Our physiotherapy clinics treat back and neck pain by steady pulling, and the benches they use now are fixed in height and need two staff.
We want a powered spinal traction table that one therapist can run. We expect to buy 300 a year.

1. Patients: lift 120 kg and carry 160 kg at rest. It must not tip when a patient sits on its long edge.
2. Height: top no higher than 680 mm when down, with at least 400 mm of rise. It stays level, and holds its height without power.
3. Room: it works within a bay 3.5 m long and rolls through a 900 mm doorway, with brakes for when it stands. The top is at least 600 mm wide. Mass no more than 180 kg.
4. Lower back: a pull of up to 800 N, set on a screen. Friction between body and table must not use up the pull; allow at least 100 mm of movement at the hips, which can be locked.
5. Neck: a pull of up to 200 N on a head support that moves at least 75 mm and comes off without tools. Whatever fails, the neck never sees more than 350 N.
6. The height of the pull can be set over at least 60 mm.
7. The patient holds a stop button. Pressing it, a power cut or a control fault must release the pull.
8. Positioning: head end and leg end each tilt through at least 20 degrees, and the hips through 15. All stay where they are set. A 120 kg person may sit on the outer end of either end section.
9. A hold for both hands beyond the head, adjustable over 200 mm, that takes 800 N.
10. Supply 230 V. Build to IEC 60601-1, including 120 mm of room for feet under anything that comes down.

# The design

**What the loads ask for**

Half of a 120 kg patient weighs 590 N. At a friction coefficient of about 0.5, a fixed top would hold back 295 N of an 800 N pull, so the hips must ride on rollers. The lift raises the patient and everything above the base. I put that moving weight at 1,550 N until it can be weighed. The pull also bends whatever holds the winch, at a lever of about 0.8 m.

**Lifting from a low start**

Telescopic columns are the obvious lift. With the top at 680 mm, only about 460 mm remains between the base spine and the upper rails. A two-part column rising 400 mm would keep under 60 mm of overlap, so it would need three stages, and two such columns kept in step.

I use two swinging linkages with 285 mm arms. They turn from 52 degrees below level to 55 above, so the rise is 285 × (sin 52 + sin 55) = 458 mm. Base, linkages and frame form a parallelogram, which keeps the top level. The price is a lengthwise sweep of 285 × (1 − cos 55) = 122 mm, which the bay allows.

Each arm is a bell crank with a 120 mm lower leg. Two timing bars join the cranks, and one 24 V actuator pushes the bars. The lowest position is the worst: one radian of swing lifts the top 175 mm but moves the actuator only 64 mm, a ratio of 2.76. The force is (1,180 + 1,550) × 2.76 = 7.5 kN, so I take a self-locking 10 kN unit with a 193 mm stroke.

**A carriage under the hips and legs**

The pelvic and leg cushions sit on a tube carriage with four 22 mm track rollers and 120 mm of travel. A pawl swings up into a seven-notch rack to lock it, and an over-centre spring holds the pawl in or out. Two springs of 1.5 mm wire bring the carriage home. Their rate is 79,000 × 1.5⁴ / (8 × 16.5³ × 84) = 0.13 N/mm each, so together they take about 26 N at the start and 58 N at full travel. The set force must allow for that. Wire of 1.8 mm would take 113 N at full travel, and the winch's 890 N would then fall 23 N short of the 800.

**Sections that stay where they are put**

The head section turns from 10 degrees below level to 25 above, and the leg section from flat to 25. Ratchets would give steps, so I use gas struts that lock rigidly at any length, to 7 kN.

The pelvic section must rise under load, so a handwheel turns a Tr16x4 screw. Its nut travels 90 mm and pushes a 150 mm link that tilts the section 20 degrees. The thread's lead angle is only 5.2 degrees, so friction should hold it.

The hand bar is 25 x 2 tube with two horns that pass outside the arm cushions. Its two 20 mm rods slide in guides under the head section and are pinned in steps of 30 mm.

**Pulling, and letting go**

Hanging weights for 800 N would add 82 kg. A worm gear motor winding a drum does the same work in a small housing. The 36 mm core holds 1.7 m of 4 mm rope in three layers. On the third, the motor's 25 Nm gives 25 / 0.028 = 890 N, which leaves 90 N over for the carriage's springs.

The rope passes a pulley on a load cell and then a fixed idler. The wrap on the cell therefore stays the same at any rope angle, and the reading stays true.

A worm can't be pulled backwards, so stopping the motor would leave the patient under tension. A tooth clutch that opens without current sits between motor and drum. The stop button and a watchdog lie in series with its coil.

**The post that takes the pull**

The winch stands on a leaning post of 40 x 40 x 4 tube. An arm of the same tube, mitred to the post's foot, is pinned under the frame and clamped to a plate by an M10 screw 78 mm behind the pin. With the winch raised and pulling 890 N, the moment is 890 N × 0.80 m = 712 Nm. At the arm's screw hole that gives 712 / 4.1 cm³ = 174 MPa, against 355. The screw sees up to 712 / 0.078 = 9.1 kN. No hand tightens a knob that far, but a class 8.8 screw at 45 Nm clamps with about 45 / (0.2 × 0.010) = 22.5 kN. A spacer inside the arm keeps the tube from being crushed. A second arm lower down would carry none of the pull and leave only 68 mm under it for feet, so the post ends at this one.

**The neck**

Two foam wedges bear under the skull on a slider that runs 90 mm along an aluminium track. The track hangs in open slots under the winch and lifts out. A link that parts at 300 N joins slider and rope, so the limit doesn't depend on electronics.

**Making 300 a year**

- The frames are sawn S355 tube and plate cut by laser, or by flame for the 50 mm cross legs, MIG welded and powder coated. This asks for stock sections, room for the torch, and bush sleeves reamed after welding.
- The hangers and hand bar are bent S235 tube.
- The cushions are routed plywood, moulded foam and stapled vinyl.
- The winch housing is injection moulded in PC-ABS. That is a small volume for moulds, but one shot gives the curved 3 mm walls, lip and screw bosses. The shells' walls have draft; the tools are not yet costed.
- Castors, actuator, struts, motor, clutch, load cell, rollers and rod ends are bought.

**Order of assembly**

1. Weld and coat the frames.
2. Fit castors, timing bars, actuator and linkages to the base.
3. Lower on the upper frame and pin it.
4. Roll in the carriage from the rear, then fit buffers, side guides, springs, tilt screw and lock.
5. Hinge on the sections, connect the struts and screw on the cushions.
6. Fit the hand bar, the stand, the housing's lower shell, the winch on its chassis, the upper shell and the neck cradle.

**Check against the brief**

1. Lift 120 kg: met, 7.5 kN of 10 before friction. At rest, 160 kg puts 8.6 kN on the actuator; the frame's proof load is to be tested. Edge tipping: met. The patient's 1,570 N × 77 mm = 121 Nm stands against the table's 1,950 N × 268 mm = 523 Nm.
2. Height: met, 612 to 1,070 mm, level, held by the screw.
3. Bay: met, about 3.1 m with the hand bar out and the lift's sweep. Doorway: met, 810 mm, on four braked castors. Top: met, 690 mm. Mass: missed, 199 kg. Solid plate is part of it; the two 50 mm cross legs alone weigh 13 kg. Tube legs and lighter linkage plates must come first; whether they save 19 kg has to be worked out.
4. Pull of 800 N, through a pelvic belt that is not drawn: not yet shown over the whole hip travel, for want of the drag in the rollers and pulleys. At 120 mm the return springs leave 890 − 58 = 832 N, so that drag must stay under 32 N there, and the springs must still bring the loaded carriage home; both are to be tested. If either falls short, the 25 Nm motor and clutch must be stronger, and in the second case the springs too. Setting on a screen: a touch display is drawn, its software is to be tested. The motor driver's temperature at full pull and the stand's clamping screw are to be tested. Hip travel: met, 120 mm, lockable.
5. Neck: met on pull, 200 N of the winch's 890, on travel, 90 mm, and on removal, no tools. The 350 N limit stays open: the link parts at 300 N, but the rope can be hooked past it. The link must be captive, and its eye the only one on the cradle that the rope's hook fits. The link's release is to be tested.
6. Pull height: met, 71 mm in four positions. The sleeve has a plunger but no clamp, so the therapist must hold the winch while moving it. A gas spring in the post must carry it, sized to its weight.
7. Release: provided by the clutch, to be tested for each fault.
8. Tilt: met, 35, 25 and 20 degrees; the hip screw's hold under load is to be tested. Sitting on the head end puts up to 4.4 kN on its strut, within 7; the plywood overhang is to be tested. It also puts up to 1,180 N × 600 mm = 708 Nm outside the front wheels; the table's centre of mass has to be worked out to rule out tipping over either end. Sitting on the raised leg end: missed. Just off its rests, the strut would have to hold 1,180 × 790 / 113 = 8.2 kN. A second strut beside the first must halve that to 4.1 kN each; how evenly they share it is to be tested. Each needs only half the present gas thrust, or the empty section would spring up, and one lever must free both. Until then I allow 800 N there, or the full 120 kg at mid-length.
9. Hand hold: met on adjustment, 240 mm. With 400 N at each horn's tip, stress is at most 400 × 330 / 770 = 171 MPa, against 235; its joints are to be tested.
10. Supply: met. Foot room: met, with the table down 173 mm under the linkage's arms and 223 mm under the stand. The lift moves only while a switch is held. The weld between the stand's arm and post is to be tested. For parts that bear the patient the standard asks a tensile safety factor of at least 2.5. The hand bar has 360 / 171 = 2.1 and needs a thicker wall; the struts and linkage have to be worked out. The rest of the standard is to be tested.

The model that follows doesn't have the winch's gas spring, the second leg strut, the captive neck link, the thicker hand bar or the lighter legs and linkage yet. With them in, a trial must show that one therapist can run the table. Its release waits for them and for a mass of no more than 180 kg.

design.py (build123d, millimetres) builds the pieces and their assembly, and ends with product, the parts list, where each made piece names the folder of its shop programs. Its other words: bodies: what moves as one, the first standing still; joins: how the copies of a body hold; joints: a tree, each at 0 in the pose drawn; loops: pins that close a linkage; couples: gears, screws, belts and cables; springs: their two ends; cables: drawn only; order: each copy with the way it comes from, and how far; show: about six seconds of the product at work; along: threaded on before the wire is fixed; carries: the load of its use; yearly: how many are made in a year; spec: the ratings, loads, sizes and flows of such a product. Part 1 of 4:

FILE: design.py
"""Spinal traction table. X runs across to the side with the controls, Y from the front castors to the traction unit."""
import math
from functools import cache

from build123d import *


X, Y, Z = Vector(1, 0, 0), Vector(0, 1, 0), Vector(0, 0, 1)
SIDES = (1, -1)  # odd copies are on the side with the controls, even ones opposite
CUT = Mode.SUBTRACT
UP, DOWN = (Align.CENTER, Align.CENTER, Align.MIN), (Align.CENTER, Align.CENTER, Align.MAX)
sin, cos, tan = (lambda a, f=f: f(math.radians(a)) for f in (math.sin, math.cos, math.tan))
asin = lambda v: math.degrees(math.asin(v))

# Stock sections: wide, high, wall
SPINE, PEDESTAL, RAIL, HANGER = (100, 50, 3), (100, 80, 3), (25, 50, 2), (50, 30, 2.5)
FLAT, SQUARE, BED, GUIDE_TUBE = (50, 20, 2), (30, 30, 2), (40, 20, 2), (28, 3.5)
STRUT_TIE, CROSS_TUBE, HUB_TUBE = (60, 30, 3), (60, 40, 3), (38, 3.5)
STAND, STAND_BEAM, SLEEVE = (40, 40, 4), (40, 60, 3), (45, 45, 2)
PIN_HOLE, BUSH_D, PILOT, CLEAR = 12.3, 16, 3.8, 5.5  # for shoulder screws, bushes and 4.8 tapping screws
BUSH_SLEEVE, PROUD = 22, 4  # each pair of bushes sits in a sleeve that is welded through its tube

# Base
WHEELBASE, CASTOR_X, WHEEL_D, TRAIL = 1410, 300, 100, 32
CASTORS = [(CASTOR_X, 0, 135), (-CASTOR_X, 0, 40), (CASTOR_X, WHEELBASE, 90), (-CASTOR_X, WHEELBASE, 90)]
SPINE_Z, LEG_T, TOE_X, TOE_Z, TOE_T = 43, 50, 185, 137, 15
SPINE_TOP = SPINE_Z + SPINE[1] / 2

# Lift: two bell cranks in a parallelogram
PIVOT_Y, PIVOT_Z = (84, 1038), 283
LINK, CRANK, LINK_POSE, LINK_RANGE = 285, 120, -30, (-52, 55)
SHAFT_Y, SHAFT_Z = [y + LINK * cos(LINK_POSE) for y in PIVOT_Y], PIVOT_Z - LINK * sin(LINK_POSE)
SHAFT_D, STUB_D, STUB_END, ARM_X, ARM_R, PLATE = 30, 36, 158, 108, 28, 12
GUARD_T, GUARD_R, GUARD_SCREWS = 2, 21, (-170, -125)
GUARD = [(-185, ARM_R + GUARD_T / 2), (-105, ARM_R + GUARD_T / 2), (-35, 60), (30, 60)]
BLOCK, BLOCK_X, BLOCK_BOLT = (25, 80, 25), 64, 27  # the arms pass blocks and caps with a finger gap of 25
CAP_T, BLOCK_STOP, PIVOT_SEAT, CRANK_BUSH_D = 10, 25, 16, 20
CAP_Z = SHAFT_Z - BLOCK[2] - CAP_T
TIMING_X, PUSH_EYE, PUSH_BEAM, PUSH_SCREW = ARM_X - PLATE - 1, 390, (35, 20, 0), 9
CLEVIS_X, CLEVIS_OUT = 23.5, 30
PUSH_Y = PUSH_EYE - CLEVIS_OUT - PUSH_BEAM[0] / 2
ACTUATOR_EYE = Vector(0, SHAFT_Y[1] - PEDESTAL[1] / 2 - CLEVIS_OUT, 310)

# Upper frame
RAIL_X, RAIL_Z, KNEE_Y, RAIL_END, NOSE, NOSE_ANGLE = 307.5, 565, 181, 1410, 270, 26
RAIL_IN, RAIL_TOP, RAIL_FOOT = RAIL_X - RAIL[0] / 2, RAIL_Z + RAIL[1] / 2, RAIL_Z - RAIL[1] / 2
HANGER_X, HANGER_Z, HANGER_Y, HANGER_LEAN, HANGER_R = 190, 280, (47, 1075), 18, 80
HANGER_FRONT_Z, HANGER_KINK_Z = 452, 480
REAR_TIE = (50, 15, 0)  # flat bar, flush with the rails' undersides so that it is welded all round
TIE_Z = RAIL_FOOT + REAR_TIE[1] / 2
on_hanger = lambda end, z: (HANGER_Y[end] + (2 * end - 1) * (z - HANGER_Z) * tan(HANGER_LEAN), z)
TIE_Y = (on_hanger(1, HANGER_KINK_Z)[0], 1335)
HANGER_PATH = [on_hanger(0, HANGER_FRONT_Z), on_hanger(0, HANGER_Z), on_hanger(1, HANGER_Z), on_hanger(1, HANGER_KINK_Z), (TIE_Y[0], RAIL_FOOT)]
COVER_T, RIVET_NUT_D = 1.5, 7
COVER_X = HANGER_X - (HANGER[0] + COVER_T) / 2
COVER_IN = COVER_X - COVER_T / 2
COVER_SCREWS = [on_hanger(0, 430), (HANGER_Y[0] - 3, 308), (560, HANGER_Z), (HANGER_Y[1] + 3, 308), on_hanger(1, 430)]
APRON_W, APRON_H, APRON_SCREWS = 184, 235, (72, -24)
RAIL_SCREW, CHEEK_SCREW = (1315, 576), (-135, -32)  # they blank threads for accessories
BOX_AT, BOX_SCREW, FRAME_EARTH = (720, 370), 110, (880, 340)
SWITCH_Y, SWITCH_Z, SWITCH_SCREW = (287, 341), 479, 45
BEARER_Y, BEARER_X = (255, 370), 308
HINGE_Z, DECK, HEAD_Y, PELVIS_Y, LEG_Y = 604, 16, 190, 462, 755  # DECK: from the hinges up to the boards

# Glide carriage and its lock
GLIDE, SLED_X, SLED_Z, SLED_Y, SLED_TIES = 120, 264.5, 591, (445, 1420), (560, 1380)
SLED_IN, SLED_OUT, SLED_FOOT = SLED_X - RAIL[0] / 2, SLED_X + RAIL[0] / 2, SLED_Z - RAIL[1] / 2
CROSS_TUBES = [(565, 505), (770, SLED_FOOT - CROSS_TUBE[1] / 2)]
ROLLER_Y, ROLLER_Z, ROLLER_D, BUFFER_D, TRACK_END = (500, 1237), 576, 22, 20, GLIDE + 40
HOME_PAD_D = 22  # a pad in each track's closed end cushions the carriage's return
ROLLER_BOSS, BOSS_COLLAR, BOSS_LENGTH = 14, (20, 3), 31
SIDE_GUIDE_Y, SIDE_GUIDE, SIDE_PLAY = (690, 1060), 55, 0.3
BUFFER_Y, HOME_PAD_Y = ROLLER_Y[1] + GLIDE + (ROLLER_D + BUFFER_D) / 2, -(ROLLER_D + HOME_PAD_D) / 2
SPRING_X, SPRING_Z, SPRING_LUG, SPRING_D, SPRING_WIRE = 200, 556, 14, 18, 1.5
SPRING_Y = (BEARER_Y[0] + SPRING_LUG / 2, SLED_TIES[0] - FLAT[0] / 2 - SPRING_LUG)
SPRING_LENGTH = SPRING_Y[1] - SPRING_Y[0]
LOCK_Y, LOCK_Z, LOCK_D, PAWL, PAWL_SWING, PAWL_STOP, STOP_D, NOTCH_PITCH, THIN = 490, 463, 12, 160, 30, 30, 10, 20, 6
LOCK_FACE, PAWL_HUB, SPRING_PIN, KNOB_PIN = RAIL_X + THIN / 2, RAIL_X - SLED_X - THIN - 0.5, 4, 14
# A spring at the rod's far end pulls past centre, and so holds the pawl in or out
TOGGLE_ANCHOR, TOGGLE_LEVER, PAST_CENTRE, TOGGLE_OUT, TOGGLE_D, TOGGLE_WIRE = 62, 70, 20, 21, 14, 2

# Pelvic tilt: the handwheel's screw drives a nut, and a link with ball ends lifts the section
SCREW_Y, SCREW_Z, SCREW_D, LEAD, BED_TOP = 688, 505, 16, 4, 485
SCREW_BUSHES, THRUST = ((SCREW_D, 20), (10, 14)), (24, 10, 4)
NUT_X, NUT_Z, NUT_STOP = (-84, 16), 535, 10
PELVIS_TILT, TILT_LINK, TILT_EYE, ROD_END_NECK = 20, 150, (SCREW_Y - PELVIS_Y, -4), 36
HINGE_PLAY, PELVIS_TIE, STUB_X = 1.5, 150, 35  # a wave washer on each hinge screw takes up the play that the welded frames need
FRAME_X, FRAME_Z = SLED_IN - HINGE_PLAY - 2 - PROUD - SQUARE[0] / 2, DECK - SQUARE[1] / 2

# End sections
HEAD_POSE, HEAD_RANGE, HEAD_TIES, CHEEK_X, CHEEK_T = 15, (-10, 25), (80, 200, 440), 284.5, 8
LEG_POSE, LEG_RANGE, LEG_TIES, LEG_FRAME = 9, (0, 25), (260, 700), 750
EAR_Z, HEAD_STRUT, LEG_STRUT = -32, Vector(-66, 111, 303), Vector(0, CROSS_TUBES[1][0] + CROSS_TUBE[0] / 2, 500)
LUG_T, CLEVIS_GAP, CLEVIS_PIN, LEVER_SCREW, LEVER_X = 8, 23.5, 40, 14, (-60, 150)  # every eye lies between two lugs
LUG_OFF = (CLEVIS_GAP + LUG_T) / 2
ROD_X, ROD_Z, ROD_D, ROD_LENGTH, ROD_PITCH, ROD_PIN, GUIDE = CHEEK_X + (CHEEK_T + GUIDE_TUBE[0]) / 2, -8, 20, 450, 30, 545, (400, 598)
BAR_Y, BAR_Z, BAR, HORN_X, HORN_R, HORN_TIP, GRIP_X, GRIP_D, STEM_ANGLE = 743, -65, (25, 2), 280, 107, 77, 249, 36, 48
COLLAR = (17, 14.2, ROD_D / 2 + 0.15, 10, 4)  # radii outside, on the tube and round the rod; depth; lip
ROD_END = BAR_Y - PLATE / 2

# Cushions: width, length, middle on their section, screws
TOP_W, PAD_H, PAD_CORNER, PAD_EDGE, PAD_UNDER, VINYL, WRAP, BOARD_T, BOARD_IN = 690, 74, 62, 42, 22, 1, 40, 15, 26
ARM_REST_X, HEAD_SCREW_X, CHEST_SCREW_X = 262.5, 110, 240
CUSHIONS = {
    "Head": (340, 480, -255, [(s * HEAD_SCREW_X, -y) for y in HEAD_TIES[::2] for s in SIDES]),
    "Arm": (165, 705, -367.5, [(0, -y) for y in HEAD_TIES]),
    "Chest": (TOP_W, 225, 312.5, [(s * CHEST_SCREW_X, y) for y in BEARER_Y for s in SIDES]),
    "Pelvic": (TOP_W, 267, 119.5, [(s * FRAME_X, y) for y in (55, 200) for s in SIDES]),
    "Leg": (TOP_W, 803, 388.5, [(s * FRAME_X, y) for y in (110, 650) for s in SIDES]),
}

# Stand: its arm is pinned between two cheeks under the frame, and a screw clamps it on their plate
BEAM_X, BEAM_Z, STAND_ARM_Z, STAND_ARM_Y, STAND_PIN_Y, STAND_CLAMP_Y = 252, RAIL_FOOT - STAND_BEAM[1] / 2, 335, 1400, 1492, 1570
STAND_SEAT, STAND_PLATE_T, STAND_PLATE_END, BRACE_X, BRACE_T, GUSSET = STAND_ARM_Z - STAND[1] / 2, 10, 1620, 22.5, 4, 50
POST_FOOT, POST_LEAN, SLEEVE_FROM, PLUNGER_AT, POST_PITCH = (1820, 150), 19, 470, 600, 25  # lengths along the post count from this point, below its end
HEAD_PLATE_Z, HEAD_PLATE_T, PLATFORM_T = 838, 8, 22
on_post = lambda z: POST_FOOT[0] + (z - POST_FOOT[1]) * tan(POST_LEAN)
POST_LENGTH, POST_MITRE = (HEAD_PLATE_Z - POST_FOOT[1]) / cos(POST_LEAN), (POST_LEAN - 90) / 2

# Traction unit, from the middle of its floor. Rows: z, half width, front, back, corner
UNIT_Y, UNIT_Z, WALL = 2030, HEAD_PLATE_Z + HEAD_PLATE_T + PLATFORM_T, 3
SEAM, UNIT_TOP, BUMP, BUMP_R = 152, 246, (131, -109), 11
LIP, LIP_T, TOWERS = 3, 1.5, [(s * 96, y, top) for y, top in ((-130, 190), (130, 208)) for s in SIDES]  # four screws from below join the shells
TUB = [(0, 122, -168, 165, 45), (50, 129, -182, 180, 50), (100, 133, -191, 190, 53), (SEAM, 136, -196, 196, 55)]
HOOD = [TUB[-1], (180, 132, -182, 193, 55), (205, 122, -153, 185, 54), (225, 103, -110, 169, 52), (238, 78, -55, 144, 49), (UNIT_TOP, 52, 6, 114, 46)]
FUNNEL = [(-215, 31, 52, 158), (-160, 21, 30, 178), (-125, 4, 11, 194)]  # y, half width, half height, z
OUTLET_END = -112
UNIT_BOLTS = [(s * 22, y) for y in (-25, 80) for s in SIDES]
GLANDS = [(64, 95), (64, 20)]
WEB_X, CHASSIS_T, CHASSIS_R, CHASSIS_Y, CHASSIS_FLOOR, WEB_TOP = -42, 5, 8, (-118, 150), 76, 214
WEB_FACE = WEB_X + CHASSIS_T / 2
# The rope runs from a narrow drum round the load cell's pulley and out over an idler, so that the wrap on the cell never changes
DRUM_AT, DRUM_CORE, DRUM_D, DRUM_W, DRUM_FLANGE, DRUM_HUB, DRUM_BORE, DOG_R = (-70, 65), 36, 70, 16, 5, 10, 25, 27
DRIVE_D, DRIVE_END, TAKE_UP_SCREW, ROPE_D = 15, 62.5, 39, 4
PULLEY_AT, IDLER_AT, PULLEY_D, PULLEY_CORE, PULLEY_W, GROOVE = (120, 175), (-85, 190), 48, 36, 15, 6
BEARING, BEARING_SEAT, BEARING_LIP, AXLE_D, AXLE_SEAT = (28, 12, 8), 27.92, 24, 17, 7.8  # ball bearing 6001
KEEPER_D, KEEPER_R = 8, DRUM_D / 2 + 5
KEEPERS = [(DRUM_AT[0], DRUM_AT[1] + s * KEEPER_R) for s in SIDES] + [tuple(v + (PULLEY_D / 2 + 5) * cos(45) for v in PULLEY_AT)]
MOTOR_SCREWS = [(DRUM_AT[0] + 30 * a, DRUM_AT[1] + 30 * b) for a in SIDES for b in SIDES]
CELL_SCREWS = [(PULLEY_AT[0] + 11 * a, PULLEY_AT[1] + 11 * b) for a in SIDES for b in SIDES]
MAINS_SWITCH, BACK_LEAN, LEAD_HOLE, LEAD_Y = (60, 192.8, 120), 7, 8, 96
SUPPLY_AT, EARTH_AT = (80, 70), (-60, 145)
SUPPLY_SCREWS = [(SUPPLY_AT[0], SUPPLY_AT[1] + s * 46) for s in SIDES]
PCB, PCB_AT, STANDOFF = (100, 70, 1.6), (15, 160), 10
TERMINALS = {"display": (-28, 29), "supply": (-10, 29), "stop": (3, 29), "clutch": (16, 29), "motor": (14, -29), "cell": (-45, 0)}
PCB_HOLES = [(a * (PCB[0] / 2 - 5), b * (PCB[1] / 2 - 5)) for a in SIDES for b in SIDES]
SWIVEL_Y, SWIVEL_SCREW, SWIVEL_POSE, FLANGE_W, FLANGE_END = 60, 28, 27, 44, 38
SCREEN_LEAN, SCREEN_OUT, SCREEN_UP, SCREEN_ARM, WASHER_T = 8, 24, 10, 24, 1
ARM_Z = WASHER_T + CHASSIS_T / 2
CASE, CASE_TOP = [(50, 0, 60), (102, 42, 60), (95, 183, 22)], 191
BEZEL_H, BACK_H, CASE_WALL, WINDOW, WINDOW_Z, LEAD_Z = 16, 22, 2.5, (120, 84), 125, 90
CASE_SCREWS, KEYS = [(0, 22), (0, 42), (80, 165), (-80, 165)], [(-42, 65), (0, 59), (42, 65)]

# Neck cradle, from its pivot
CRADLE_AT, CRADLE_SWING, CRADLE_CHEEK, CRADLE_SLOT, SLOT_RISE, SPACER = (1785, 901), 116.5, 65, 16.6, 30, (16, 10.5, 20)
TRACK_W, TRACK_H, TRACK_Y, FOOT_BAR_Y, FOOT_BAR_D, TRACK_SCREW_X = 96, 22, (-555, 20), -540, 14, 26
CRADLE_GRIP = TRACK_W + 2 * (SPACER[2] + 2) + 0.4
NECK_TRAVEL, SLIDER_W, SLIDER_L, SLIDER_T, SLIDER_Z = 90, 236, 275, 5, 12
SLIDER_Y = FOOT_BAR_Y + 4.25
SHOE_X, SHOE_SCREWS, WEDGE_AT, WEDGE_BASE = 55.5, (90, 262), (82, 38), 12
WEDGE_SET, WEDGE_CORE, CORE_X, DOWEL_X = 15, (25, 92), 6, -18
EYE_Y, EYE_Z, EYE_HOLE, EYE_SINK, STRAP_Y, STRAP_W, STRAP_T = 262, 19, 6.6, 13.44, 190, 40, 2
STRAP, STRAP_R = [(85, 0), (222, 0), (0, 105), (-222, 0), (-85, 0)], [20, 240, 20]
BROW_W, BROW_T, BROW_X = 52, 5, 104
TAIL, TAIL_R = [(90, 0), (135, 0), (165, -34), (250, -34)], 18


def aim(point, way, x=None):
    """The place at a point with its Z along a way."""
    return Plane(tuple(point), x_dir=x, z_dir=way).location


def spot(place, x=0, y=0, z=0):
    return (place * Pos(x, y, z)).position


link_at = lambda end, angle=LINK_POSE: Pos(0, SHAFT_Y[end], SHAFT_Z) * Rot(-angle, 0, 0)
head_at = lambda angle=HEAD_POSE: Pos(0, HEAD_Y, HINGE_Z) * Rot(-angle, 0, 0)
leg_at = lambda angle=LEG_POSE: Pos(0, LEG_Y, HINGE_Z) * Rot(angle, 0, 0)
HEAD, LEG, PELVIS, UNIT = head_at(), leg_at(), Pos(0, PELVIS_Y, HINGE_Z), Pos(0, UNIT_Y, UNIT_Z)
TIMING = Pos(spot(link_at(0), z=-CRANK))
NOSES = Pos(0, KNEE_Y, RAIL_Z) * Rot(NOSE_ANGLE, 0, 0)
FRONT = Pos(0, *HANGER_PATH[0]) * Rot(HANGER_LEAN, 0, 0) * Pos(0, (HANGER[1] - HANGER[0]) / 2, HANGER[1] / 2)
POST = Pos(0, *POST_FOOT) * Rot(-POST_LEAN, 0, 0)
GRAB = HEAD * Pos(0, -BAR_Y, BAR_Z)
STEM = GRAB * Rot(90 + STEM_ANGLE, 0, 0) * Pos(0, 0, BAR[0] / 2)
SWIVEL = UNIT * Pos(0, SWIVEL_Y, UNIT_TOP) * Rot(0, 0, SWIVEL_POSE)
SCREEN_FOOT = Pos(0, -SCREEN_OUT, ARM_Z) * Rot(90 - SCREEN_LEAN, 0, 0)
SCREEN = SWIVEL * SCREEN_FOOT * Pos(0, SCREEN_UP - ARM_Z, CHASSIS_T / 2 + BACK_H)
FOOT_BAR_Z = -(TRACK_H + FOOT_BAR_D) / 2
FOOT_DROP = spot(LEG.inverse(), 0, *CRADLE_AT).Z - DECK - PAD_H - FOOT_BAR_D / 2  # the foot bar stands on the leg cushion
FOOT_REACH = math.hypot(FOOT_BAR_Y, FOOT_BAR_Z)
CRADLE_POSE = LEG_POSE + asin(FOOT_DROP / FOOT_REACH) + asin(FOOT_BAR_Z / FOOT_REACH)
CRADLE = Pos(0, *CRADLE_AT) * Rot(CRADLE_POSE, 0, 0)
SLOT_WAY = Vector(0, -cos(SLOT_RISE), sin(SLOT_RISE))
SLIDER = CRADLE * Pos(0, SLIDER_Y, SLIDER_Z)
ROPE_OUT = spot(UNIT, 0, FUNNEL[-1][0], FUNNEL[-1][3])
eye_at = lambda travel=0: spot(SLIDER, 0, EYE_Y + travel, SLIDER_T + EYE_Z)
ROPE_WAY = (ROPE_OUT - eye_at()).normalized()
SAFETY_LINK, LINK_EYE = aim(eye_at(), ROPE_WAY, X), 58
HOOK = SAFETY_LINK * Pos(0, 0, LINK_EYE)
SWITCH = UNIT * aim(MAINS_SWITCH, (0, cos(BACK_LEAN), -sin(BACK_LEAN)), X)
PENDANT = PELVIS * Pos(-275, 95, DECK + PAD_H) * Rot(0, 0, 105)
TOGGLE = Pos(0, LOCK_Y, LOCK_Z) * Rot(PAST_CENTRE, 0, 0)
TOGGLE_ENDS = (Vector(-LOCK_FACE - TOGGLE_OUT, LOCK_Y, LOCK_Z + TOGGLE_ANCHOR), spot(TOGGLE, -LOCK_FACE - TOGGLE_OUT, 0, -TOGGLE_LEVER))
TOGGLE_WAY = TOGGLE_ENDS[1] - TOGGLE_ENDS[0]
tilt_eye = lambda angle=0: spot(PELVIS * Rot(angle, 0, 0), 0, *TILT_EYE)
nut_x = lambda angle: -math.sqrt(TILT_LINK ** 2 - (tilt_eye(angle) - (0, SCREW_Y, NUT_Z)).length ** 2)
NUT, NUT_TRAVEL = Vector(nut_x(0), SCREW_Y, NUT_Z), nut_x(PELVIS_TILT) - nut_x(0)
TILT = aim(NUT, tilt_eye() - NUT, Y)


class Ram:
    """A push unit between a fixed eye and one that moves with an angle."""

    def __init__(self, foot, eye, pose, angles):
        self.foot, self.eye = foot, eye(pose)
        self.way, self.length = (self.eye - foot).normalized(), (self.eye - foot).length
        self.shortest, longest = ((eye(a) - foot).length for a in angles)
        self.stroke, self.range = longest - self.shortest, [self.shortest - self.length, longest - self.length]
        self.at_foot, self.at_eye = aim(foot, self.way, X), aim(self.eye, self.way, X)


ACTUATOR = Ram(ACTUATOR_EYE, lambda a: spot(link_at(0, a), z=-CRANK) + Y * PUSH_EYE, LINK_POSE, LINK_RANGE)
HEAD_RAM = Ram(HEAD_STRUT, lambda a: spot(head_at(a), HEAD_STRUT.X, -HEAD_TIES[1], EAR_Z), HEAD_POSE, HEAD_RANGE)
LEG_RAM = Ram(LEG_STRUT, lambda a: spot(leg_at(a), 0, LEG_TIES[0], EAR_Z), LEG_POSE, LEG_RANGE)


# ---------------------------------------------------------------- features

def rod(d, point, way, length, mode=Mode.ADD):
    with Locations(aim(point, way)):
        Cylinder(d / 2, length, align=UP, mode=mode)


def block(x, y, z, mode=Mode.ADD):
    """A box between two values on each axis."""
    with Locations([(sum(x) / 2, sum(y) / 2, sum(z) / 2)]):
        Box(x[1] - x[0], y[1] - y[0], z[1] - z[0], mode=mode)


def drill(d, point, way, depth=None):
    """A hole from a point along a way, or right through."""
    rod(d, Vector(point) - way * (0 if depth else 200), way, depth or 400, CUT)


def tapped(d, point, way, depth):
    """A blind thread over its tap drill."""
    drill(d, point, way, depth)
    drill({5: 4.2, 8: 6.8, 10: 8.5, 12: 10.2}[d], point, way, depth + 6)

def outline(corners, mode=Mode.ADD):
    """A polygon; a third number rounds that corner."""
    with BuildSketch(mode=Mode.PRIVATE) as s:
        Polygon(*[c[:2] for c in corners], align=None)
        for u, v, r in (c for c in corners if len(c) == 3):
            fillet(s.vertices().sort_by_distance((u, v, 0))[0], r)
    add(s.sketch, mode=mode)


def mirrored(half):
    return half + [(-u, *rest) for u, *rest in reversed(half)]


def rectangle(u, v, r=3):
    return [(u[0], v[0], r), (u[1], v[0], r), (u[1], v[1], r), (u[0], v[1], r)]


def stock(section):
    """The section of a bar or tube: wide, high, wall, or diameter, wall. No wall: solid."""
    *size, wall = section
    if len(size) == 1:
        Circle(size[0] / 2)
        wall and Circle(size[0] / 2 - wall, mode=CUT)
    elif wall:
        RectangleRounded(*size, 2 * wall)
        RectangleRounded(size[0] - 2 * wall, size[1] - 2 * wall, wall, mode=CUT)
    else:
        Rectangle(*size)

def tube(axis, section, start, end, cuts=(0, 0), holes=(), threads=()):
    """A sawn length along an axis; cuts lean its ends by so many degrees."""
    plane = Plane((0, 0, 0), x_dir=Y if axis == X else -X if axis == Y else X, z_dir=axis)
    with BuildPart() as p:
        with BuildSketch(plane.offset(start - 50)):
            stock(section)
        extrude(amount=end - start + 100)
        for at, lean, keep in zip((start, end), cuts, (Keep.TOP, Keep.BOTTOM)):
            split(bisect_by=Plane(axis * at, z_dir=axis * cos(lean) - plane.y_dir * sin(lean)), keep=keep)
        for hole in holes:
            drill(*hole)
        for thread in threads:
            tapped(*thread)
    return p.part


def plate(plane, thick, corners, holes=()):
    """A flat piece, centred on a plane; holes: diameter, u, v."""
    with BuildPart() as p:
        with BuildSketch(plane):
            outline(corners)
            for d, u, v in holes:
                with Locations((u, v)):
                    Circle(d / 2, mode=CUT)
        extrude(amount=thick / 2, both=True)
    return p.part


def strip(plane, line, radius, thick, width):
    """A strip bent along a line on a plane; radius is that of its middle."""
    with BuildPart() as p:
        with BuildLine(plane) as path:
            FilletPolyline(*line, radius=radius)
        with BuildSketch(Plane(path.line @ 0, x_dir=plane.z_dir, z_dir=path.line % 0)):
            Rectangle(width, thick)
        sweep()
    return p.part


def turned(profile):
    """A round piece from its radii and heights."""
    with BuildPart() as p:
        with BuildSketch(Plane.XZ):
            outline(profile)
        revolve(axis=Axis.Z)
    return p.part


def ring(outer, bore, length):
    return tube(Z, (outer, (outer - bore) / 2), 0, length)


# ---------------------------------------------------------------- base and lift

def make_spine():
    return tube(Y, SPINE, LEG_T / 2, WHEELBASE - LEG_T / 2, holes=[(5, (0, WHEELBASE / 2, 0), -Z, SPINE[1])])


def make_cross_leg():
    foot, top = SPINE_Z - SPINE[1] / 2, TOE_Z + TOE_T
    return plate(Plane.XZ, LEG_T, mirrored([(56, foot), (172, TOE_Z, 8), (TOE_X, TOE_Z), (TOE_X, top), (140, top), (48, SPINE_TOP, 8)]))


def make_toe():
    with BuildPart() as p:
        with BuildSketch():
            Circle(LEG_T / 2)
            Rectangle(CASTOR_X - TOE_X, LEG_T, align=(Align.MAX, Align.CENTER))
            Circle(6.5, mode=CUT)
        extrude(amount=TOE_T)
    return p.part


def make_pedestal():
    return tube(Z, PEDESTAL, 0, CAP_Z - SPINE_TOP)


def make_pedestal_cap():
    x, y = BLOCK_X + BLOCK[0] / 2, BLOCK[1] / 2
    corners = mirrored([(x - BLOCK[0], -y, 5), (x - BLOCK[0], -y - BLOCK_STOP, 3), (x, -y - BLOCK_STOP, 3), (x, y, 3)])
    return plate(Plane.XY, CAP_T, corners, [(8, a * BLOCK_X, b * BLOCK_BOLT) for a in SIDES for b in SIDES] + [(14, 0, 0)])


def make_block_stop():  # takes the crank's thrust off the blocks' screws
    return plate(Plane.YZ, PLATE, [(0, 0), (0, 45), (-8, 45, 3), (3 - BLOCK_STOP, 8, 5), (3 - BLOCK_STOP, 0)])


def make_shaft_block():
    with BuildPart() as p:
        Box(*BLOCK, align=UP)
        drill(SHAFT_D + 0.3, (0, 0, 0), X)
        for s in SIDES:
            drill(9, (0, s * BLOCK_BOLT, 0), Z)
    return p.part


def make_clevis_lug():
    return plate(Plane.YZ, PLATE, [(CLEVIS_OUT, -30), (CLEVIS_OUT, 30), (-18, 16, 12), (-18, -16, 12)], [(PIN_HOLE, 0, 0)])


def make_link_shaft():
    return tube(X, (SHAFT_D, 0), -ARM_X - PLATE, ARM_X + PLATE)


def make_link_hub():  # it locates the shaft between its blocks
    return tube(Z, HUB_TUBE, BLOCK_X + BLOCK[0] / 2 + 0.5, ARM_X - PLATE / 2)


def make_link_arm():
    eyes = {(0, 0): SHAFT_D + 0.3, (-LINK, 0): STUB_D + 0.3, (0, -CRANK): CRANK_BUSH_D}
    with BuildPart() as p:
        with BuildSketch(Plane.YZ):
            Polygon(*eyes, align=None)
            offset(amount=ARM_R)
            for at, d in eyes.items():
                with Locations(at):
                    Circle(d / 2, mode=CUT)
        extrude(amount=PLATE / 2, both=True)
        for y in GUARD_SCREWS:
            tapped(5, (0, y, ARM_R), -Z, 10)
    return p.part


def make_link_guard():
    with BuildPart() as p:
        add(strip(Plane.YZ, GUARD, GUARD_R, GUARD_T, 2 * ARM_X + PLATE + 6))
        for y in GUARD_SCREWS:
            for s in SIDES:
                drill(CLEAR, (s * ARM_X, y, 0), Z)
    return p.part


def make_link_stub():
    """The pivot screw's shoulder sits in it, so that the thread takes no bending."""
    return tube(Z, (STUB_D, 0), ARM_X - PLATE / 2 - STUB_END, 0, holes=[(12, (0, 0, 0), -Z, PIVOT_SEAT)], threads=[(10, (0, 0, -PIVOT_SEAT), -Z, 20)])


def make_timing_bar():
    span = PIVOT_Y[1] - PIVOT_Y[0]
    return plate(Plane.YZ, PLATE, rectangle((-16, span + 16), (-16, 16), 14), [(12, 0, 0), (12, span, 0)] + [(8.5, PUSH_Y + s * PUSH_SCREW, 0) for s in SIDES])


def make_push_beam():
    x = TIMING_X - PLATE / 2
    return tube(X, PUSH_BEAM, -x, x, threads=[(8, (s * x, k * PUSH_SCREW, 0), X * -s, 16) for s in SIDES for k in SIDES])


def make_push_lug():
    foot = PUSH_BEAM[1] / 2 - 2
    return plate(Plane.YZ, PLATE, [(-CLEVIS_OUT, foot), (-CLEVIS_OUT, -foot), (17, -19, 14), (17, 19, 14)], [(PIN_HOLE, 0, 0)])


# ---------------------------------------------------------------- upper frame

def make_rail():
    holes = [(12.2, (0, BUFFER_Y, ROLLER_Z - RAIL_Z), X), (RIVET_NUT_D, (0, RAIL_SCREW[0], RAIL_SCREW[1] - RAIL_Z), X)]
    return tube(Y, RAIL, KNEE_Y, RAIL_END, (-NOSE_ANGLE / 2, 0), holes)


def make_nose():
    return tube(Y, RAIL, -NOSE, 0, (0, NOSE_ANGLE / 2))


def make_front_tie():
    return tube(X, HANGER, -RAIL_IN, RAIL_IN, holes=[(RIVET_NUT_D, (x, 0, 0), Y, HANGER[0]) for x in APRON_SCREWS])


def make_rear_tie():
    return tube(X, REAR_TIE, -RAIL_IN, RAIL_IN)


def make_hanger(side):
    with BuildPart() as p:
        with BuildLine(Plane.YZ) as path:
            FilletPolyline(*HANGER_PATH, radius=HANGER_R)
        with BuildSketch(Plane(path.line @ 0, x_dir=X, z_dir=path.line % 0)):
            stock(HANGER)
        sweep()
        for y in PIVOT_Y:
            drill(BUSH_SLEEVE + 0.2, (0, y, PIVOT_Z), X)
        for y, z in COVER_SCREWS:
            drill(RIVET_NUT_D, (0, y, z), X * -side, HANGER[0])
    return p.part


def make_bush_sleeve(section):  # reamed in line after welding
    half = section[0] / 2 + PROUD
    return tube(X, (BUSH_SLEEVE, 0), -half, half, holes=[(BUSH_D, (0, 0, 0), X)])


def make_side_cover(side):
    lap = 11
    (y0, top), (y1, _) = on_hanger(0, HANGER_FRONT_Z - 6), on_hanger(1, HANGER_FRONT_Z - 6)
    with BuildPart() as p:
        with BuildSketch(Plane.YZ):
            outline([(y0 - lap, top, 4), (HANGER_Y[0] - 8, HANGER_Z - lap, 90), (HANGER_Y[1] + 8, HANGER_Z - lap, 90), (y1 + lap, top, 4)])
            with Locations([(y, PIVOT_Z - 15) for y in PIVOT_Y]):
                SlotOverall(60, 30, rotation=90, mode=CUT)
            with Locations(COVER_SCREWS):
                Circle(CLEAR / 2, mode=CUT)
            if side < 0:
                with Locations([(BOX_AT[0] + s * BOX_SCREW, BOX_AT[1]) for s in SIDES]):
                    Circle(CLEAR / 2, mode=CUT)
                with Locations(FRAME_EARTH):
                    Circle(2.25, mode=CUT)
        extrude(amount=COVER_T / 2, both=True)
    return p.part


def make_front_cover():
    x, notch = APRON_W / 2, HEAD_STRUT.X + CLEVIS_PIN / 2 + 4
    corners = [(-x, 13 - APRON_H, 5), (x, 13 - APRON_H, 5), (x, 13, 5), (notch, 13, 3), (notch, -46, 3), (-x, -46, 5)]
    return plate(Plane.XZ, COVER_T, corners, [(CLEAR, u, 0) for u in APRON_SCREWS])


def make_head_strut_lug():  # it is welded behind and under the front tie
    face, under, (_, y, z) = HANGER[0] / 2, -HANGER[1] / 2, spot(FRONT.inverse(), *HEAD_STRUT)
    corners = [(face, 12), (y + 18, 12, 20), (y + 18, z - 16, 14), (y - 18, z - 16, 14), (y - 18, -42, 8), (-15, -25, 4), (-15, under), (face, under)]
    return plate(Plane.YZ, LUG_T, corners, [(PIN_HOLE, y, z)])


def cushion_holes(places):
    """A screw clamps the tube's upper wall; its head passes through the lower one."""
    return [(d, (x, y, 0), way, SQUARE[1]) for x, y in places for d, way in ((CLEAR, Z), (10, -Z))]


def make_bearer():
    return tube(X, SQUARE, -BEARER_X, BEARER_X, holes=cushion_holes([(s * CHEST_SCREW_X, 0) for s in SIDES]))


def make_hinge_post():
    return tube(Z, (RAIL[0], RAIL[0], 0), RAIL_TOP - HINGE_Z, 14, holes=[(10, (0, 0, 0), X)])


def make_switch_plate():
    y0, y1 = SWITCH_Y[0] - 32, SWITCH_Y[1] + 32
    with BuildPart() as p:
        with BuildSketch(Plane.YZ):
            outline([(y0, SWITCH_Z - 58, 5), (y1, SWITCH_Z - 58, 5), (y1, RAIL_FOOT), (y0, RAIL_FOOT)])
            with Locations([(y, SWITCH_Z) for y in SWITCH_Y]):
                RectangleRounded(31, 71, 2, mode=CUT)
                with GridLocations(1, 2 * SWITCH_SCREW, 1, 2):
                    Circle(2, mode=CUT)
        extrude(amount=2, both=True)
    return p.part


def make_track():  # both lips are welded along the rail; the mouth leads the roller in
    foot, roof, lead = -ROLLER_D / 2, ROLLER_D / 2 + 1, TRACK_END - 10
    with BuildPart() as p:
        with BuildSketch(Plane.YZ):
            outline(rectangle((HOME_PAD_Y - HOME_PAD_D, TRACK_END), (RAIL_FOOT + REAR_TIE[1] - ROLLER_Z, 18), 2))
            outline([(HOME_PAD_Y, foot), (lead, foot), (TRACK_END, foot - 3), (TRACK_END, roof + 3), (lead, roof), (foot, roof), (HOME_PAD_Y, HOME_PAD_D / 2)], CUT)
            with Locations((HOME_PAD_Y, 0)):
                Circle(HOME_PAD_D / 2, mode=CUT)
        extrude(amount=PLATE / 2, both=True)
    return p.part


def make_lock_bracket():
    top = RAIL_FOOT - LOCK_Z
    return plate(Plane.YZ, THIN, [(-14, -15, 10), (14, -15, 10), (14, top), (-14, top)], [(LOCK_D + 0.6, 0, 0), (STOP_D + 0.3, 0, PAWL_STOP)])


def make_stop_pin():
    return tube(X, (STOP_D, 0), SLED_X - THIN - LOCK_FACE, 0)


def make_lock_rod():
    pins = (SLED_X + (THIN + PAWL_HUB) / 2, LOCK_FACE + 0.5 + KNOB_PIN)
    return tube(X, (LOCK_D, 0), -LOCK_FACE - 2 * THIN, LOCK_FACE + 28, holes=[(SPRING_PIN, (x, 0, 0), Z) for x in pins])


def make_toggle_lever():
    return plate(Plane.YZ, THIN, mirrored([(9, -TOGGLE_LEVER - 16, 4), (14, 14, 12)]), [(LOCK_D + 0.3, 0, 0)])


def make_toggle_lug(on_lever):  # the spring's hook goes through it
    root = TOGGLE_OUT - 1.5 * THIN * on_lever
    corners = [(-7, -12, 3), (root, -12), (root, 0), (4.5, 0), (4.5, 5, 3), (-4.5, 5, 3), (-4.5, 0), (-7, 0)]
    return plate(Plane.XZ, 3, corners, [(3.5, 0, -0.5)])


def make_toggle_spring():
    return ring(TOGGLE_D, TOGGLE_D - 2 * TOGGLE_WIRE, TOGGLE_WAY.length)


def make_pawl():
    with BuildPart() as p:
        with BuildSketch(Plane.YZ):
            Circle(15)
            outline([(0, -5), (-6, -12), (8, -26, 8), (PAWL + 4, -22, 4), (PAWL + 4, 7, 1), (PAWL - 4, 7, 1), (PAWL - 4, -9, 2), (10, -9)])
            Rectangle(10, PAWL_STOP + 8, rotation=PAWL_SWING + asin((5 + STOP_D / 2) / PAWL_STOP), align=(Align.CENTER, Align.MIN))
            Circle(LOCK_D / 2 + 0.15, mode=CUT)
        extrude(amount=THIN / 2, both=True)
    return p.part


def make_pawl_hub():
    return tube(X, (22, 0), 0, PAWL_HUB, holes=[(LOCK_D + 0.1, (0, 0, 0), X), (SPRING_PIN, (PAWL_HUB / 2, 0, 0), Z)])


def make_spring_lug():
    top = RAIL_TOP - SPRING_Z
    corners = [(-SPRING_LUG, -12, 3), (0, -12), (0, -6), (6.5, -6, 4), (6.5, 6, 4), (0, 6), (0, top), (-SPRING_LUG, top)]
    return plate(Plane.YZ, 4, corners, [(5, -1.1, 0)])


def make_glide_spring():
    return ring(SPRING_D, SPRING_D - 2 * SPRING_WIRE, SPRING_LENGTH)


# ---------------------------------------------------------------- carriage, pelvic tilt, end sections

def make_carriage_rail():
    pivots = [(PIN_HOLE, (0, y, HINGE_Z - SLED_Z), X) for y in (PELVIS_Y, LEG_Y)]
    return tube(Y, RAIL, *SLED_Y, holes=pivots + [(ROLLER_BOSS + 0.2, (0, y, ROLLER_Z - SLED_Z), X) for y in ROLLER_Y + SIDE_GUIDE_Y])


def make_roller_boss():  # for a KR22 roller (stud 10 x 23, M10 x 1) or a guide screw
    (d, collar), shank = BOSS_COLLAR, ROLLER_BOSS / 2
    with BuildPart() as p:
        add(turned([(5, -BOSS_LENGTH), (shank, -BOSS_LENGTH), (shank, -collar), (d / 2, -collar), (d / 2, 0), (5, 0)]))
        drill(10.1, (0, 0, 0), -Z, 11)
    return p.part


def make_carriage_tie():
    return tube(X, FLAT, -SLED_IN, SLED_IN)


def make_carriage_tube():
    return tube(X, CROSS_TUBE, -SLED_OUT, SLED_OUT)


def screw_plate(bush, notches):
    """It hangs under a carriage rail, and carries the lead screw and the front cross tube."""
    foot, first, back = LOCK_Z - 5, LOCK_Y + PAWL - GLIDE, SCREW_Y + 32
    with BuildPart() as p:
        with BuildSketch(Plane.YZ):
            outline([(first - 12, foot, 2), (back, foot, 5), (back, SLED_FOOT), (first + 10, SLED_FOOT), (first - 12, foot + 70, 5)])
            for k in range(notches):
                with Locations((first + k * NOTCH_PITCH, foot)):
                    Rectangle(9, 24, mode=CUT)
            with Locations(CROSS_TUBES[0]):
                RectangleRounded(CROSS_TUBE[0] + 0.3, CROSS_TUBE[1] + 0.3, 2 * CROSS_TUBE[2], mode=CUT)
            with Locations((SCREW_Y, SCREW_Z)):
                Circle(bush[1] / 2, mode=CUT)
        extrude(amount=THIN / 2, both=True)
    return p.part


def make_rack():
    return screw_plate(SCREW_BUSHES[0], GLIDE // NOTCH_PITCH + 1)


def make_screw_hanger():
    return screw_plate(SCREW_BUSHES[1], 0)


NUT_STOPS = (NUT.X + NUT_X[0] - NUT_STOP / 2, NUT.X + NUT_X[1] + NUT_TRAVEL + NUT_STOP / 2)


def make_nut_bed():
    x = SLED_X - THIN / 2
    return tube(X, BED, -x, x)


def make_nut_stop():
    return tube(Y, (NUT_STOP, NUT_STOP, 0), -18, 18)


def make_nut_block():  # its long heel lies on the bed, so that the link can't tip it
    half = CLEVIS_GAP / 2 + LUG_T
    with BuildPart() as p:
        with BuildSketch(Plane.XY.offset(BED_TOP - NUT_Z)):
            outline([c[:2] for c in rectangle(NUT_X, (-half, half))])
            with Locations((NUT_X[1], 0)):
                SlotCenterToCenter(50, CLEVIS_GAP, mode=CUT)
        extrude(amount=NUT_Z - BED_TOP + 15)
        drill(PIN_HOLE, (0, 0, 0), Y)
        drill(SCREW_D, (0, 0, SCREW_Z - NUT_Z), X)
    return p.part


def make_tilt_link():
    ends = (ROD_END_NECK, TILT_LINK - ROD_END_NECK)
    return tube(Z, (20, 0), *ends, threads=[(12, (0, 0, z), Z * s, 22) for z, s in zip(ends, SIDES)])


def make_tilt_lug():  # it is welded beside and under the stub
    face, under = STUB_X - SQUARE[0] / 2, DECK - SQUARE[1] - TILT_EYE[1]
    corners = [(face, 17), (-16, 17, 12), (-16, -18, 12), (face + 26, -18, 4), (face + 26, under), (face, under)]
    return plate(Plane.XZ, LUG_T, corners, [(PIN_HOLE, 0, 0)])


def make_leg_strut_lug():  # it is welded behind and under the rear cross tube
    under = SLED_FOOT - CROSS_TUBE[1] - LEG_STRUT.Z
    corners = [(-54, under), (-12, -15, 12), (15, -15, 12), (15, under + 32, 8), (0, under + 32), (0, under)]
    return plate(Plane.YZ, LUG_T, corners, [(PIN_HOLE, 0, 0)])


def make_strut_ear():
    return plate(Plane.YZ, LUG_T, mirrored([(13, -14, 10), (24, DECK - STRUT_TIE[1] - EAR_Z)]), [(PIN_HOLE, 0, 0)])


def side_tube(name, end):
    return tube(Y, SQUARE, -15, end, holes=[(BUSH_SLEEVE + 0.2, (0, 0, -FRAME_Z), X)] + cushion_holes([(0, y) for x, y in CUSHIONS[name][3] if x > 0]))


def make_pelvic_side():
    return side_tube("Pelvic", 230)


def make_leg_side():
    return side_tube("Leg", LEG_FRAME)


def lever_holes(x):
    return [(PILOT, (x + s * LEVER_SCREW, 0, 0), -Z, SQUARE[1]) for s in SIDES]


def make_section_tie(section=SQUARE, lever=False):
    x = FRAME_X - SQUARE[0] / 2
    return tube(X, section, -x, x, holes=lever_holes(LEVER_X[1]) * lever)


def make_pelvic_stub():
    return tube(Y, SQUARE, PELVIS_TIE + SQUARE[0] / 2, TILT_EYE[0] + 24)


def make_head_cheek():
    corners = [(14, DECK, 6), (-585, DECK, 3), (-585, -22, 8), (-275, -22, 30), (-70, -58, 15), (14, -14, 8)]
    return plate(Plane.YZ, CHEEK_T, corners, [(PIN_HOLE, 0, 0), (6.5, -ROD_PIN, ROD_Z), (5, *CHEEK_SCREW)])


def make_head_tie(section=SQUARE, lever=False):
    x, screws = CHEEK_X - CHEEK_T / 2, [ARM_REST_X] + [HEAD_SCREW_X] * (section == SQUARE)
    holes = cushion_holes([(s * at, 0) for at in screws for s in SIDES])
    return tube(X, section, -x, x, holes=holes + lever_holes(LEVER_X[0]) * lever)

def make_guide_tube():
    return tube(Y, GUIDE_TUBE, -GUIDE[1], -GUIDE[0], holes=[(6.2, (0, -ROD_PIN, 0), X), (3, (0, COLLAR[3] / 2 - GUIDE[1], 0), -Z, 20)])


def make_guide_collar():
    out, grip, bore, cup, lip = COLLAR
    with BuildPart() as p:
        add(turned([(grip, -cup), (out, -cup), (out, lip), (bore, lip), (bore, 0), (grip, 0)]))
        drill(3.2, (0, 0, -cup / 2), -Y, 20)
    return p.part


def make_grab_rod():
    holes = [(6.2, (0, k * ROD_PITCH - ROD_PIN, 0), X) for k in range(-5, 5)]
    return tube(Y, (ROD_D, 0), -ROD_END, ROD_LENGTH - ROD_END, holes=holes, threads=[(8, (0, -ROD_END, 0), Y, 16)])

def make_grab_lug():
    foot, (x, z) = BAR[0] / 2, (ROD_X, ROD_Z - BAR_Z)
    with BuildPart() as p:
        with BuildSketch(Plane.XZ):
            with BuildLine():
                eye = ThreePointArc((x, z + 14), (x + 14, z), (x, z - 14))
                TangentArc(eye @ 0, (205, foot), tangent=-X)
                TangentArc(eye @ 1, (238, foot), tangent=-X)
                Line((238, foot), (205, foot))
            make_face()
            with Locations((x, z)):
                Circle(4.25, mode=CUT)
        extrude(amount=PLATE / 2, both=True)
    return p.part


def horn(section, start, tip, both):
    """The grab bar's line from x = start round a horn to its tip."""
    with BuildPart() as p:
        with BuildLine(Plane.XZ):
            Line((start, 0), (HORN_X, 0))
            ThreePointArc((HORN_X, 0), (HORN_X + HORN_R, HORN_R), (HORN_X, 2 * HORN_R))
            Line((HORN_X, 2 * HORN_R), (tip, 2 * HORN_R))
        with BuildSketch(Plane.YZ.offset(start)):
            stock(section)
        sweep()
        if both:
            mirror(about=Plane.YZ)
    return p.part


def make_grab_bar():
    return horn(BAR, 0, HORN_TIP, True)


def make_knob_stem():
    return tube(Z, (14, 0), 0, 30, threads=[(8, (0, 0, 30), -Z, 14)])


# ---------------------------------------------------------------- cushions

def pad_outline(name, inset):
    w, length = CUSHIONS[name][:2]
    RectangleRounded(w - 2 * inset, length - 2 * inset, PAD_CORNER - inset)


@cache
def pad(name, inset):
    """A cushion's outer form, so far under its skin."""
    with BuildPart() as p:
        with BuildSketch(Plane.XY.offset(inset)):
            pad_outline(name, inset)
        extrude(amount=PAD_H - 2 * inset)
        fillet(p.edges().group_by(Axis.Z)[-1], PAD_EDGE - inset)
        fillet(p.edges().group_by(Axis.Z)[0], PAD_UNDER - inset)
    return p.part


def pad_prism(name, inset, low, high):
    with BuildPart() as p:
        with BuildSketch(Plane.XY.offset(low)):
            pad_outline(name, inset)
        extrude(amount=high - low)
    return p.part


def make_board(name):
    with BuildPart() as p:
        add(pad_prism(name, BOARD_IN, VINYL, BOARD_T))
        add(pad_prism(name, WRAP + 1, 0, VINYL))
        for x, y in CUSHIONS[name][3]:
            drill(3.4, (x, y - CUSHIONS[name][2], 0), Z)
    return p.part


def make_foam(name):
    with BuildPart() as p:
        add(pad(name, VINYL))
        add(pad_prism(name, BOARD_IN, 0, BOARD_T), mode=CUT)
    return p.part


def make_cover(name):
    with BuildPart() as p:
        add(pad(name, 0))
        add(pad(name, VINYL), mode=CUT)
        add(pad_prism(name, WRAP, -1, 2 * VINYL), mode=CUT)
    return p.part


# ---------------------------------------------------------------- stand

def make_stand_beam():
    return tube(X, STAND_BEAM, -BEAM_X, BEAM_X)


def make_stand_brace():
    back, under = TIE_Y[1] + STAND_BEAM[0] / 2, BEAM_Z - STAND_BEAM[1] / 2
    front, top, toe = back - 35, BEAM_Z + 25, STAND_PLATE_END - 5
    corners = [(front, under), (back, under), (back, top), (back + 45, top, 15), (STAND_PIN_Y + 28, STAND_SEAT + 45, 15), (toe, STAND_SEAT + 6), (toe, STAND_SEAT),
               (STAND_ARM_Y + 5, STAND_SEAT), (front, under - 35, 20)]
    return plate(Plane.YZ, BRACE_T, corners, [(PIN_HOLE, STAND_PIN_Y, STAND_ARM_Z)])


def make_stand_plate():
    return plate(Plane.XY, STAND_PLATE_T, rectangle((-40, 40), (STAND_ARM_Y, STAND_PLATE_END), 10), [(10, 0, STAND_CLAMP_Y)])


post_front = lambda z: on_post(z) - STAND[1] / 2 / cos(POST_LEAN)


def make_stand_arm():
    return tube(Y, STAND, STAND_ARM_Y, on_post(STAND_ARM_Z), (0, POST_MITRE), [(11, (0, STAND_CLAMP_Y, 0), Z), (13, (0, STAND_PIN_Y, 0), X)])


def make_gusset():
    return plate(Plane.YZ, PLATE, [(0, 0), (GUSSET * sin(POST_LEAN), GUSSET * cos(POST_LEAN)), (-GUSSET, 0)])


def make_post():
    foot = (STAND_ARM_Z - POST_FOOT[1]) / cos(POST_LEAN)
    return tube(Z, STAND, foot, POST_LENGTH, (POST_MITRE, POST_LEAN), [(8.6, (0, 0, PLUNGER_AT + k * POST_PITCH), X) for k in range(4)])


def make_post_sleeve():
    return tube(Z, SLEEVE, SLEEVE_FROM, POST_LENGTH, (0, POST_LEAN), [(9, (0, 0, PLUNGER_AT), X, SLEEVE[0])])


def make_plunger_boss():
    return tube(Z, (26, 0), 0, 14, holes=[(16, (0, 0, 0), Z)])


def make_post_plate():  # it reaches out under the platform's front edge to carry the cradle's cheeks
    nose, front = CRADLE_CHEEK + 8, CRADLE_AT[0] - UNIT_Y - 26
    return plate(Plane.XY, HEAD_PLATE_T, mirrored([(nose, front, 8), (nose, -170, 10), (55, -50, 10), (55, 105, 10)]), [(9, *at) for at in UNIT_BOLTS])


def make_platform():
    holes = [(9, *at) for at in UNIT_BOLTS] + [(14, *at[:2]) for at in GLANDS + TOWERS]
    return plate(Plane.XY, PLATFORM_T, rectangle((-130, 130), (-175, 172), 35), holes)


# ---------------------------------------------------------------- traction unit

@cache
def dome(top, inset):
    """The hood or the tub of the housing, so far inside its skin."""
    rows = HOOD if top else TUB
    with BuildPart() as p:
        for k, (z, half, front, back, r) in enumerate(rows):
            slope = 80 * k / (len(rows) - 1) * top
            side = inset * cos(slope)
            z += inset * (k == 0) if not top else -inset * (1 if k == len(rows) - 1 else sin(slope))
            with BuildSketch(Plane((0, (front + back) / 2, z))):
                RectangleRounded(2 * (half - side), back - front - 2 * side, r - side)
        loft()
    return p.part


def outlet_hole():
    with BuildPart() as p:
        with BuildSketch(Plane.XZ.offset(90)):
            outline(mirrored([(18, 116, 10), (35, SEAM), (30, 217, 18)]))
        extrude(amount=130)
    return p.part


def bracket_slot(side):
    corners = [(6, 26, 5), (6, 124, 3), (-17, 108, 2), (-6, 100), (-6, 26, 5)]
    with BuildPart() as p:
        with BuildSketch(Plane.XZ.offset(160)):
            outline([(side * (CRADLE_CHEEK + u), *rest) for u, *rest in corners][::side])
        extrude(amount=100)
    return p.part


def switch_hole():
    x, y, z = MAINS_SWITCH
    return Pos(x, y - 15, z + 0.2) * Box(19.2, 80, 13.4, align=(Align.CENTER, Align.MIN, Align.CENTER))


def pins(holes, low, high):
    return [Pos(x, y, low) * Cylinder(d / 2, high - low, align=UP) for d, x, y in holes]


def skin(top, inset):
    """The dome with its half of the bump on the side."""
    with BuildPart() as p:
        with BuildSketch(Plane.XZ):
            Ellipse(BUMP_R - inset, 26 - inset)
            Rectangle(BUMP_R, 26, align=(Align.MIN, Align.MIN if top else Align.MAX), mode=Mode.INTERSECT)
        revolve(axis=Axis.Z)
    return dome(top, inset) + Pos(*BUMP, SEAM) * p.part


def seam_band(inset):
    """Where the hood's lip laps over the tub's."""
    _, half, front, back, r = TUB[-1]
    with BuildPart() as p:
        with BuildSketch(Plane.XY.offset(SEAM - LIP)):
            RectangleRounded(2 * (half - inset), back - front - 2 * inset, r - inset)
            with Locations(BUMP):
                Circle(BUMP_R - inset)
        extrude(amount=LIP)
    return p.part


def screw_wells():
    return [Pos(x, y) * (Cone(10.5, 7, top - WALL, align=UP) + Cylinder(CLEAR / 2, top, align=UP)) for x, y, top in TOWERS]


@cache
def housing_form(top):
    """Outer form, room, bosses and openings of the hood or the tub."""
    outer, room = skin(top, 0), skin(top, WALL)
    if top:
        lip = (skin(False, 0) & seam_band(-1)) - seam_band(LIP_T) - Pos(0, TUB[-1][2], SEAM) * Box(70, 20, 20)
        boss = Cone(4.8, 5.2, 30, align=UP) - Cone(PILOT / 2, 1.6, 30, align=UP)
        bosses = [Pos(*at) * boss & dome(True, WALL - 1) for at in TOWERS]
        holes = pins([(PIN_HOLE, 0, SWIVEL_Y), (LEAD_HOLE, 0, LEAD_Y)] + [(5.5, s * SWIVEL_SCREW, SWIVEL_Y) for s in SIDES], UNIT_TOP - WALL - 1, UNIT_TOP + 1)
    else:
        front_seam = plate(Plane.XZ.offset(190), 70, mirrored([(1.4, -1), (0.3, 119)])) - dome(False, 0.5)
        outer, lip = outer - seam_band(-1) - front_seam, seam_band(LIP_T + 0.2) - room - outlet_hole()
        bosses = [Pos(x, y) * Cone(13, 9.5, high, align=UP) for x, y, high in TOWERS]
        holes = pins([(9, *at) for at in UNIT_BOLTS] + [(14, *at) for at in GLANDS], -1, WALL + 1)
    return outer, room, [lip, *bosses], [outlet_hole(), *holes]


def shell(outer, room, bosses, openings):
    with BuildPart() as p:
        add(outer)
        add(room, mode=CUT)
        for boss in bosses:
            add(boss)
        add(openings, mode=CUT)
    return p.part


def make_hood():
    return shell(*housing_form(True))


def make_tub():
    outer, room, bosses, openings = housing_form(False)
    return shell(outer, room, bosses, openings + [bracket_slot(s) for s in SIDES] + [switch_hole()] + screw_wells())


def funnel(grow):
    with BuildPart() as p:
        for y, wide, high, z in FUNNEL:
            with BuildSketch(Plane.XZ.offset(-y)), Locations((0, z)):
                Ellipse(wide + grow, high + grow + 0.5)
        loft()
    return p.part


def outlet_seat():
    """What lies behind the rope outlet: the housing's skin, less the funnel."""
    return dome(True, -0.2) + dome(False, -0.2) - funnel(WALL)


def make_rope_outlet():  # its throat is too narrow for a finger
    with BuildPart() as p:
        with BuildSketch(Plane.XZ.offset(-OUTLET_END)):
            outline(mirrored([(18, 104, 14), (48, 155, 90), (58, 234, 22)]))
        extrude(amount=110, taper=1.5)
        add(dome(True, -3.5) + dome(False, -3.5), mode=Mode.INTERSECT)
        add(outlet_seat(), mode=CUT)
        add(funnel(0), mode=CUT)
    return p.part


CHASSIS_LINE = [(CHASSIS_FLOOR, WALL + CHASSIS_T / 2), (WEB_X, WALL + CHASSIS_T / 2), (WEB_X, UNIT_TOP - WALL - CHASSIS_T / 2), (FLANGE_END, UNIT_TOP - WALL - CHASSIS_T / 2)]
